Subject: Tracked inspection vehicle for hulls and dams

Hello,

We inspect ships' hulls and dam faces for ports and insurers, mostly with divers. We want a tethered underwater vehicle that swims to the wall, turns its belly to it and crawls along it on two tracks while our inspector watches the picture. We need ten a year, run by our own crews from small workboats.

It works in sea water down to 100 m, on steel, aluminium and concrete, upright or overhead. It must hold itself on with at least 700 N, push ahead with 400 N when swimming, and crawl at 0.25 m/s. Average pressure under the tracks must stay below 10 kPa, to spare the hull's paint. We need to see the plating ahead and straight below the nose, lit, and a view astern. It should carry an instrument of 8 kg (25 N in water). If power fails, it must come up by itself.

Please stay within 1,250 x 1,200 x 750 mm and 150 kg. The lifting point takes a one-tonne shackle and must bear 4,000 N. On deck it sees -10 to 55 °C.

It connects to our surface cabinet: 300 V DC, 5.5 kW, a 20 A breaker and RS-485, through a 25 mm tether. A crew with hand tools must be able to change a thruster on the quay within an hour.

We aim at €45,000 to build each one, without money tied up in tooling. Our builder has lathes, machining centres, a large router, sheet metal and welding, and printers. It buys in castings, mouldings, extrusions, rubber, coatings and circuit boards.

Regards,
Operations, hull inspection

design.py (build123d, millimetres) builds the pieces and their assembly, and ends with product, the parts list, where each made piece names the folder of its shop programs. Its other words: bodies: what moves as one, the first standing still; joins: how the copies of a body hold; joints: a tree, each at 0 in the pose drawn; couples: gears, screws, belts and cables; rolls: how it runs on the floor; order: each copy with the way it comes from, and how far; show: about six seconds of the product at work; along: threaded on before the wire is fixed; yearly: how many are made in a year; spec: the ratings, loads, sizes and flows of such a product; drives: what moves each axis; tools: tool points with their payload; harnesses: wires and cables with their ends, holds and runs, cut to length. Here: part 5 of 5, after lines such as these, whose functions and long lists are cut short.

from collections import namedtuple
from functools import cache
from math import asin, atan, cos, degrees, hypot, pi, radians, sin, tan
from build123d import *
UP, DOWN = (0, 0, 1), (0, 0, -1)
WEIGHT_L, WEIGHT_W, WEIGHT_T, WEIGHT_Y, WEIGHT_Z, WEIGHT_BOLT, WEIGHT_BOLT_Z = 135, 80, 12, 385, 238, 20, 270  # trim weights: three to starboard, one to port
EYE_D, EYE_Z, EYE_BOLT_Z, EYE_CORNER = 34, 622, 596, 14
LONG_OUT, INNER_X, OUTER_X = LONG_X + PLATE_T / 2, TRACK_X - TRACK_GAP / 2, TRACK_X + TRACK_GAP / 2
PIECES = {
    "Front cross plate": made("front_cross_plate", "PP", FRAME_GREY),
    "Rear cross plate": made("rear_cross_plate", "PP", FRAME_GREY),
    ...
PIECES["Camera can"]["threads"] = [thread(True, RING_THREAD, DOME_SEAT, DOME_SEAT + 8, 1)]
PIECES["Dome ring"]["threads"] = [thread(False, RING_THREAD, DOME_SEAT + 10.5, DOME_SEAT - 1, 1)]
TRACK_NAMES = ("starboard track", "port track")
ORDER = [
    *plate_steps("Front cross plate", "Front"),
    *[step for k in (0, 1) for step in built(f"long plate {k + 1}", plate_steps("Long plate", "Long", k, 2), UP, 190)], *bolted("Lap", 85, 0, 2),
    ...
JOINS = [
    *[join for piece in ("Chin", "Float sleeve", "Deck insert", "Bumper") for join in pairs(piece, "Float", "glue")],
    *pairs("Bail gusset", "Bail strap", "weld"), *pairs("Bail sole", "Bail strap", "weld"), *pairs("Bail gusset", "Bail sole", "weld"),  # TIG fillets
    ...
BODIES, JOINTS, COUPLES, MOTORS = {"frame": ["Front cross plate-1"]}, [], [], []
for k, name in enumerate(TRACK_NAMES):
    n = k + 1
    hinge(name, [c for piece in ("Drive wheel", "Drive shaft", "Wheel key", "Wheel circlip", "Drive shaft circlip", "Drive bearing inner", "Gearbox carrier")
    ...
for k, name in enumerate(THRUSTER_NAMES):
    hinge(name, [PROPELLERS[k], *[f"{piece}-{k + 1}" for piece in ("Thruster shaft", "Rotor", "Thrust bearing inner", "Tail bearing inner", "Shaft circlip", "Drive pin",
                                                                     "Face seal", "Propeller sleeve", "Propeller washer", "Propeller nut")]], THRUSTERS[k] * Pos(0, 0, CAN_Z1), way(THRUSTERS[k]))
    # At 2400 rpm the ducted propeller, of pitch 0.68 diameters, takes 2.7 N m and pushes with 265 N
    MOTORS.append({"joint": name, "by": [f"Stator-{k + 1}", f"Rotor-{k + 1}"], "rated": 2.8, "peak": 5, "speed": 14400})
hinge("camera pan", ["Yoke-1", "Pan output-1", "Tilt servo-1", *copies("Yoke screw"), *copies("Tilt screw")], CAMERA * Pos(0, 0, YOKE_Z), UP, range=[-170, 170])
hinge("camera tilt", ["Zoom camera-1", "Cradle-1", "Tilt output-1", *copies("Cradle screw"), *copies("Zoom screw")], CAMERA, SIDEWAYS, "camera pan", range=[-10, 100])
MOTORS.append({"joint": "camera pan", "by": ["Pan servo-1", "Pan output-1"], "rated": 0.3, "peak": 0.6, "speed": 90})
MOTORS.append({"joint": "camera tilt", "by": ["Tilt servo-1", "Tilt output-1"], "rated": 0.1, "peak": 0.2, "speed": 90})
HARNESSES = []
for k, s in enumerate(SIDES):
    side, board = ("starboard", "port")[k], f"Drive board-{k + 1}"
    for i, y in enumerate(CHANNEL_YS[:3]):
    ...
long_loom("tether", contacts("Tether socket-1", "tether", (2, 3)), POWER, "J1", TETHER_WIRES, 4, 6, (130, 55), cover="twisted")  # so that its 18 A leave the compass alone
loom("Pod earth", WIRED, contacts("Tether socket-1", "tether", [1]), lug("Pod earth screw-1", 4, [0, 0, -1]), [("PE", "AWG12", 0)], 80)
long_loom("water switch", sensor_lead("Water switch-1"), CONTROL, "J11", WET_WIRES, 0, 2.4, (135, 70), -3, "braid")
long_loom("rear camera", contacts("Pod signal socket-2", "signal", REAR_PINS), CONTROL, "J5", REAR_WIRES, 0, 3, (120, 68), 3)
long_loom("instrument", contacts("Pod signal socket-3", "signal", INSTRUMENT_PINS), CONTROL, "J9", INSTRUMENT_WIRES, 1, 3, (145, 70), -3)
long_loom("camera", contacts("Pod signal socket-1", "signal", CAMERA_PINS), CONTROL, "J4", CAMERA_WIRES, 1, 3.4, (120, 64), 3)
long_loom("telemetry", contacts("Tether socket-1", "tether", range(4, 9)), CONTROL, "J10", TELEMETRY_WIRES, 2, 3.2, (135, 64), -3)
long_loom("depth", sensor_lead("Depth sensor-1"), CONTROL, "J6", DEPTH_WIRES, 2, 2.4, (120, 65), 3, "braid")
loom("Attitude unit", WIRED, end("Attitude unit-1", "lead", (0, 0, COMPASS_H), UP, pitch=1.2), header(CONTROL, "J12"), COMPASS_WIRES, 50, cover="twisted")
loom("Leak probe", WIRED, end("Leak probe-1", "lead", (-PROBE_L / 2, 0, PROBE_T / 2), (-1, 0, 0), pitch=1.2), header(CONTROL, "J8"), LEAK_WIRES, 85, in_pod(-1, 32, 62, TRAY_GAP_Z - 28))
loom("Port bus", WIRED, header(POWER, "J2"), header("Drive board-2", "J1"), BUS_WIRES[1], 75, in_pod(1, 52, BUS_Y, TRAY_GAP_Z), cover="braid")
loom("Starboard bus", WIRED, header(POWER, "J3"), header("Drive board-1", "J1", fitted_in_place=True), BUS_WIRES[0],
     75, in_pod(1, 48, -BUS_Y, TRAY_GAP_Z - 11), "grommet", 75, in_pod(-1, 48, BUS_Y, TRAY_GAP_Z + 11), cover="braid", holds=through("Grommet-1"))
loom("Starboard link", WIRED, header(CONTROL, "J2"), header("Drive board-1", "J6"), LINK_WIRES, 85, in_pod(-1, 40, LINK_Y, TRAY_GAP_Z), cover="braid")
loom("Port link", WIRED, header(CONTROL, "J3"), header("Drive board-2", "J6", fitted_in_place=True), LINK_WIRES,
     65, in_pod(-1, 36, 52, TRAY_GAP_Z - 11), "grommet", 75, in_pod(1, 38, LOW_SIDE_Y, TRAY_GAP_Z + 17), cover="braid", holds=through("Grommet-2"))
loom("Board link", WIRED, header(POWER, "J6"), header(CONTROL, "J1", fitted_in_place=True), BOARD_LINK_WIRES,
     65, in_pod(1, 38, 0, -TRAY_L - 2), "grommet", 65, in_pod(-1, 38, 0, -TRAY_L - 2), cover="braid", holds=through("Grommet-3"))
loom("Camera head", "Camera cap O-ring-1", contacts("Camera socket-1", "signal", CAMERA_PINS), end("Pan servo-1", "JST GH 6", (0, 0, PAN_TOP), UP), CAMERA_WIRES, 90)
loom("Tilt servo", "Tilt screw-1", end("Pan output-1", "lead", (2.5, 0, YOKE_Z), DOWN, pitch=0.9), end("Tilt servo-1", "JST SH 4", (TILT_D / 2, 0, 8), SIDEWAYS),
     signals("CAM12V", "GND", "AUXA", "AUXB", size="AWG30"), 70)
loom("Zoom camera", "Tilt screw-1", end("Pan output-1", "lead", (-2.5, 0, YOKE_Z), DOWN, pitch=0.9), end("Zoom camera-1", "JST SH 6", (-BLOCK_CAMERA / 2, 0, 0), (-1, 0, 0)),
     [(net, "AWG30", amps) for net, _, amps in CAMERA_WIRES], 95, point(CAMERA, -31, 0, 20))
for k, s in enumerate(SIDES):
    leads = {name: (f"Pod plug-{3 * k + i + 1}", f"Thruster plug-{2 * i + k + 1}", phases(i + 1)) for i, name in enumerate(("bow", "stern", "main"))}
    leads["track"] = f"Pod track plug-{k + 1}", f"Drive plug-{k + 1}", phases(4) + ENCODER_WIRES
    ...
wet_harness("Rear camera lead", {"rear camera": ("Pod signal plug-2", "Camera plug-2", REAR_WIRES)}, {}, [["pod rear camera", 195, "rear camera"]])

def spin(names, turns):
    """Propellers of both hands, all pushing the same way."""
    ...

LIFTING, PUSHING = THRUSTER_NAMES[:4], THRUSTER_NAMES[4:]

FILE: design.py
product = {
    "name": "Tracked hull-inspection ROV",
    "yearly": 10,
    "pieces": PIECES,
    "bodies": BODIES,
    "joins": JOINS,
    "joints": JOINTS,
    "couples": COUPLES,
    "drives": MOTORS,
    "rolls": {"along": [0, -1, 0], "wheels": [[name, f"Drive wheel-{k + 1}"] for k, name in enumerate(TRACK_NAMES)], "driven_by": TRACK_NAMES[0]},
    # An instrument on the pod's spare socket. At the usual 1.5 g/cm3 it weighs 25 N in water, as do the three starboard trim weights whose place it takes
    "tools": [{"on": "Long plate-1", "at": [-LONG_OUT, WEIGHT_Y, WEIGHT_BOLT_Z], "payload_kg": 8}],
    "harnesses": HARNESSES,
    "order": ORDER,
    "show": [{"move": {**spin(PUSHING, 3), **spin(LIFTING, 2), "camera tilt": 45}, "seconds": 1.5, "steady": True},
             {"light": True, "seconds": 0.3},
             {"move": {**spin(LIFTING, 7), **dict.fromkeys(TRACK_NAMES, 450), "camera pan": 100}, "seconds": 2, "steady": True},
             {"move": {**spin(LIFTING, 12), **spin(PUSHING, 7), **dict.fromkeys(TRACK_NAMES, 900), "camera pan": -80, "camera tilt": 90}, "seconds": 2.2, "steady": True}],
    # displaces 135 litres of sea water and floats level, 23 N light; the thrusters' 140 N m turn it over against 85 N m.
    "spec": {"size": [1085, 1105, 653], "grams": 135000, "volts": 300, "watts": 5500, "ip": 68,
             "loads": [{"on": "Bail strap-1", "newtons": 4000, "way": list(UP), "at": [0, 0, EYE_Z + EYE_D / 2]},  # three times its weight
                       {"on": "Thruster shaft-6", "newtons": 235, "way": [0, -1, 0]},
                       {"on": "Thruster shaft-2", "newtons": 196, "way": list(DOWN)}, {"joint": TRACK_NAMES[0], "newton_metres": 36}, {"in": "Pod tube-1", "bar": 10}]},
}
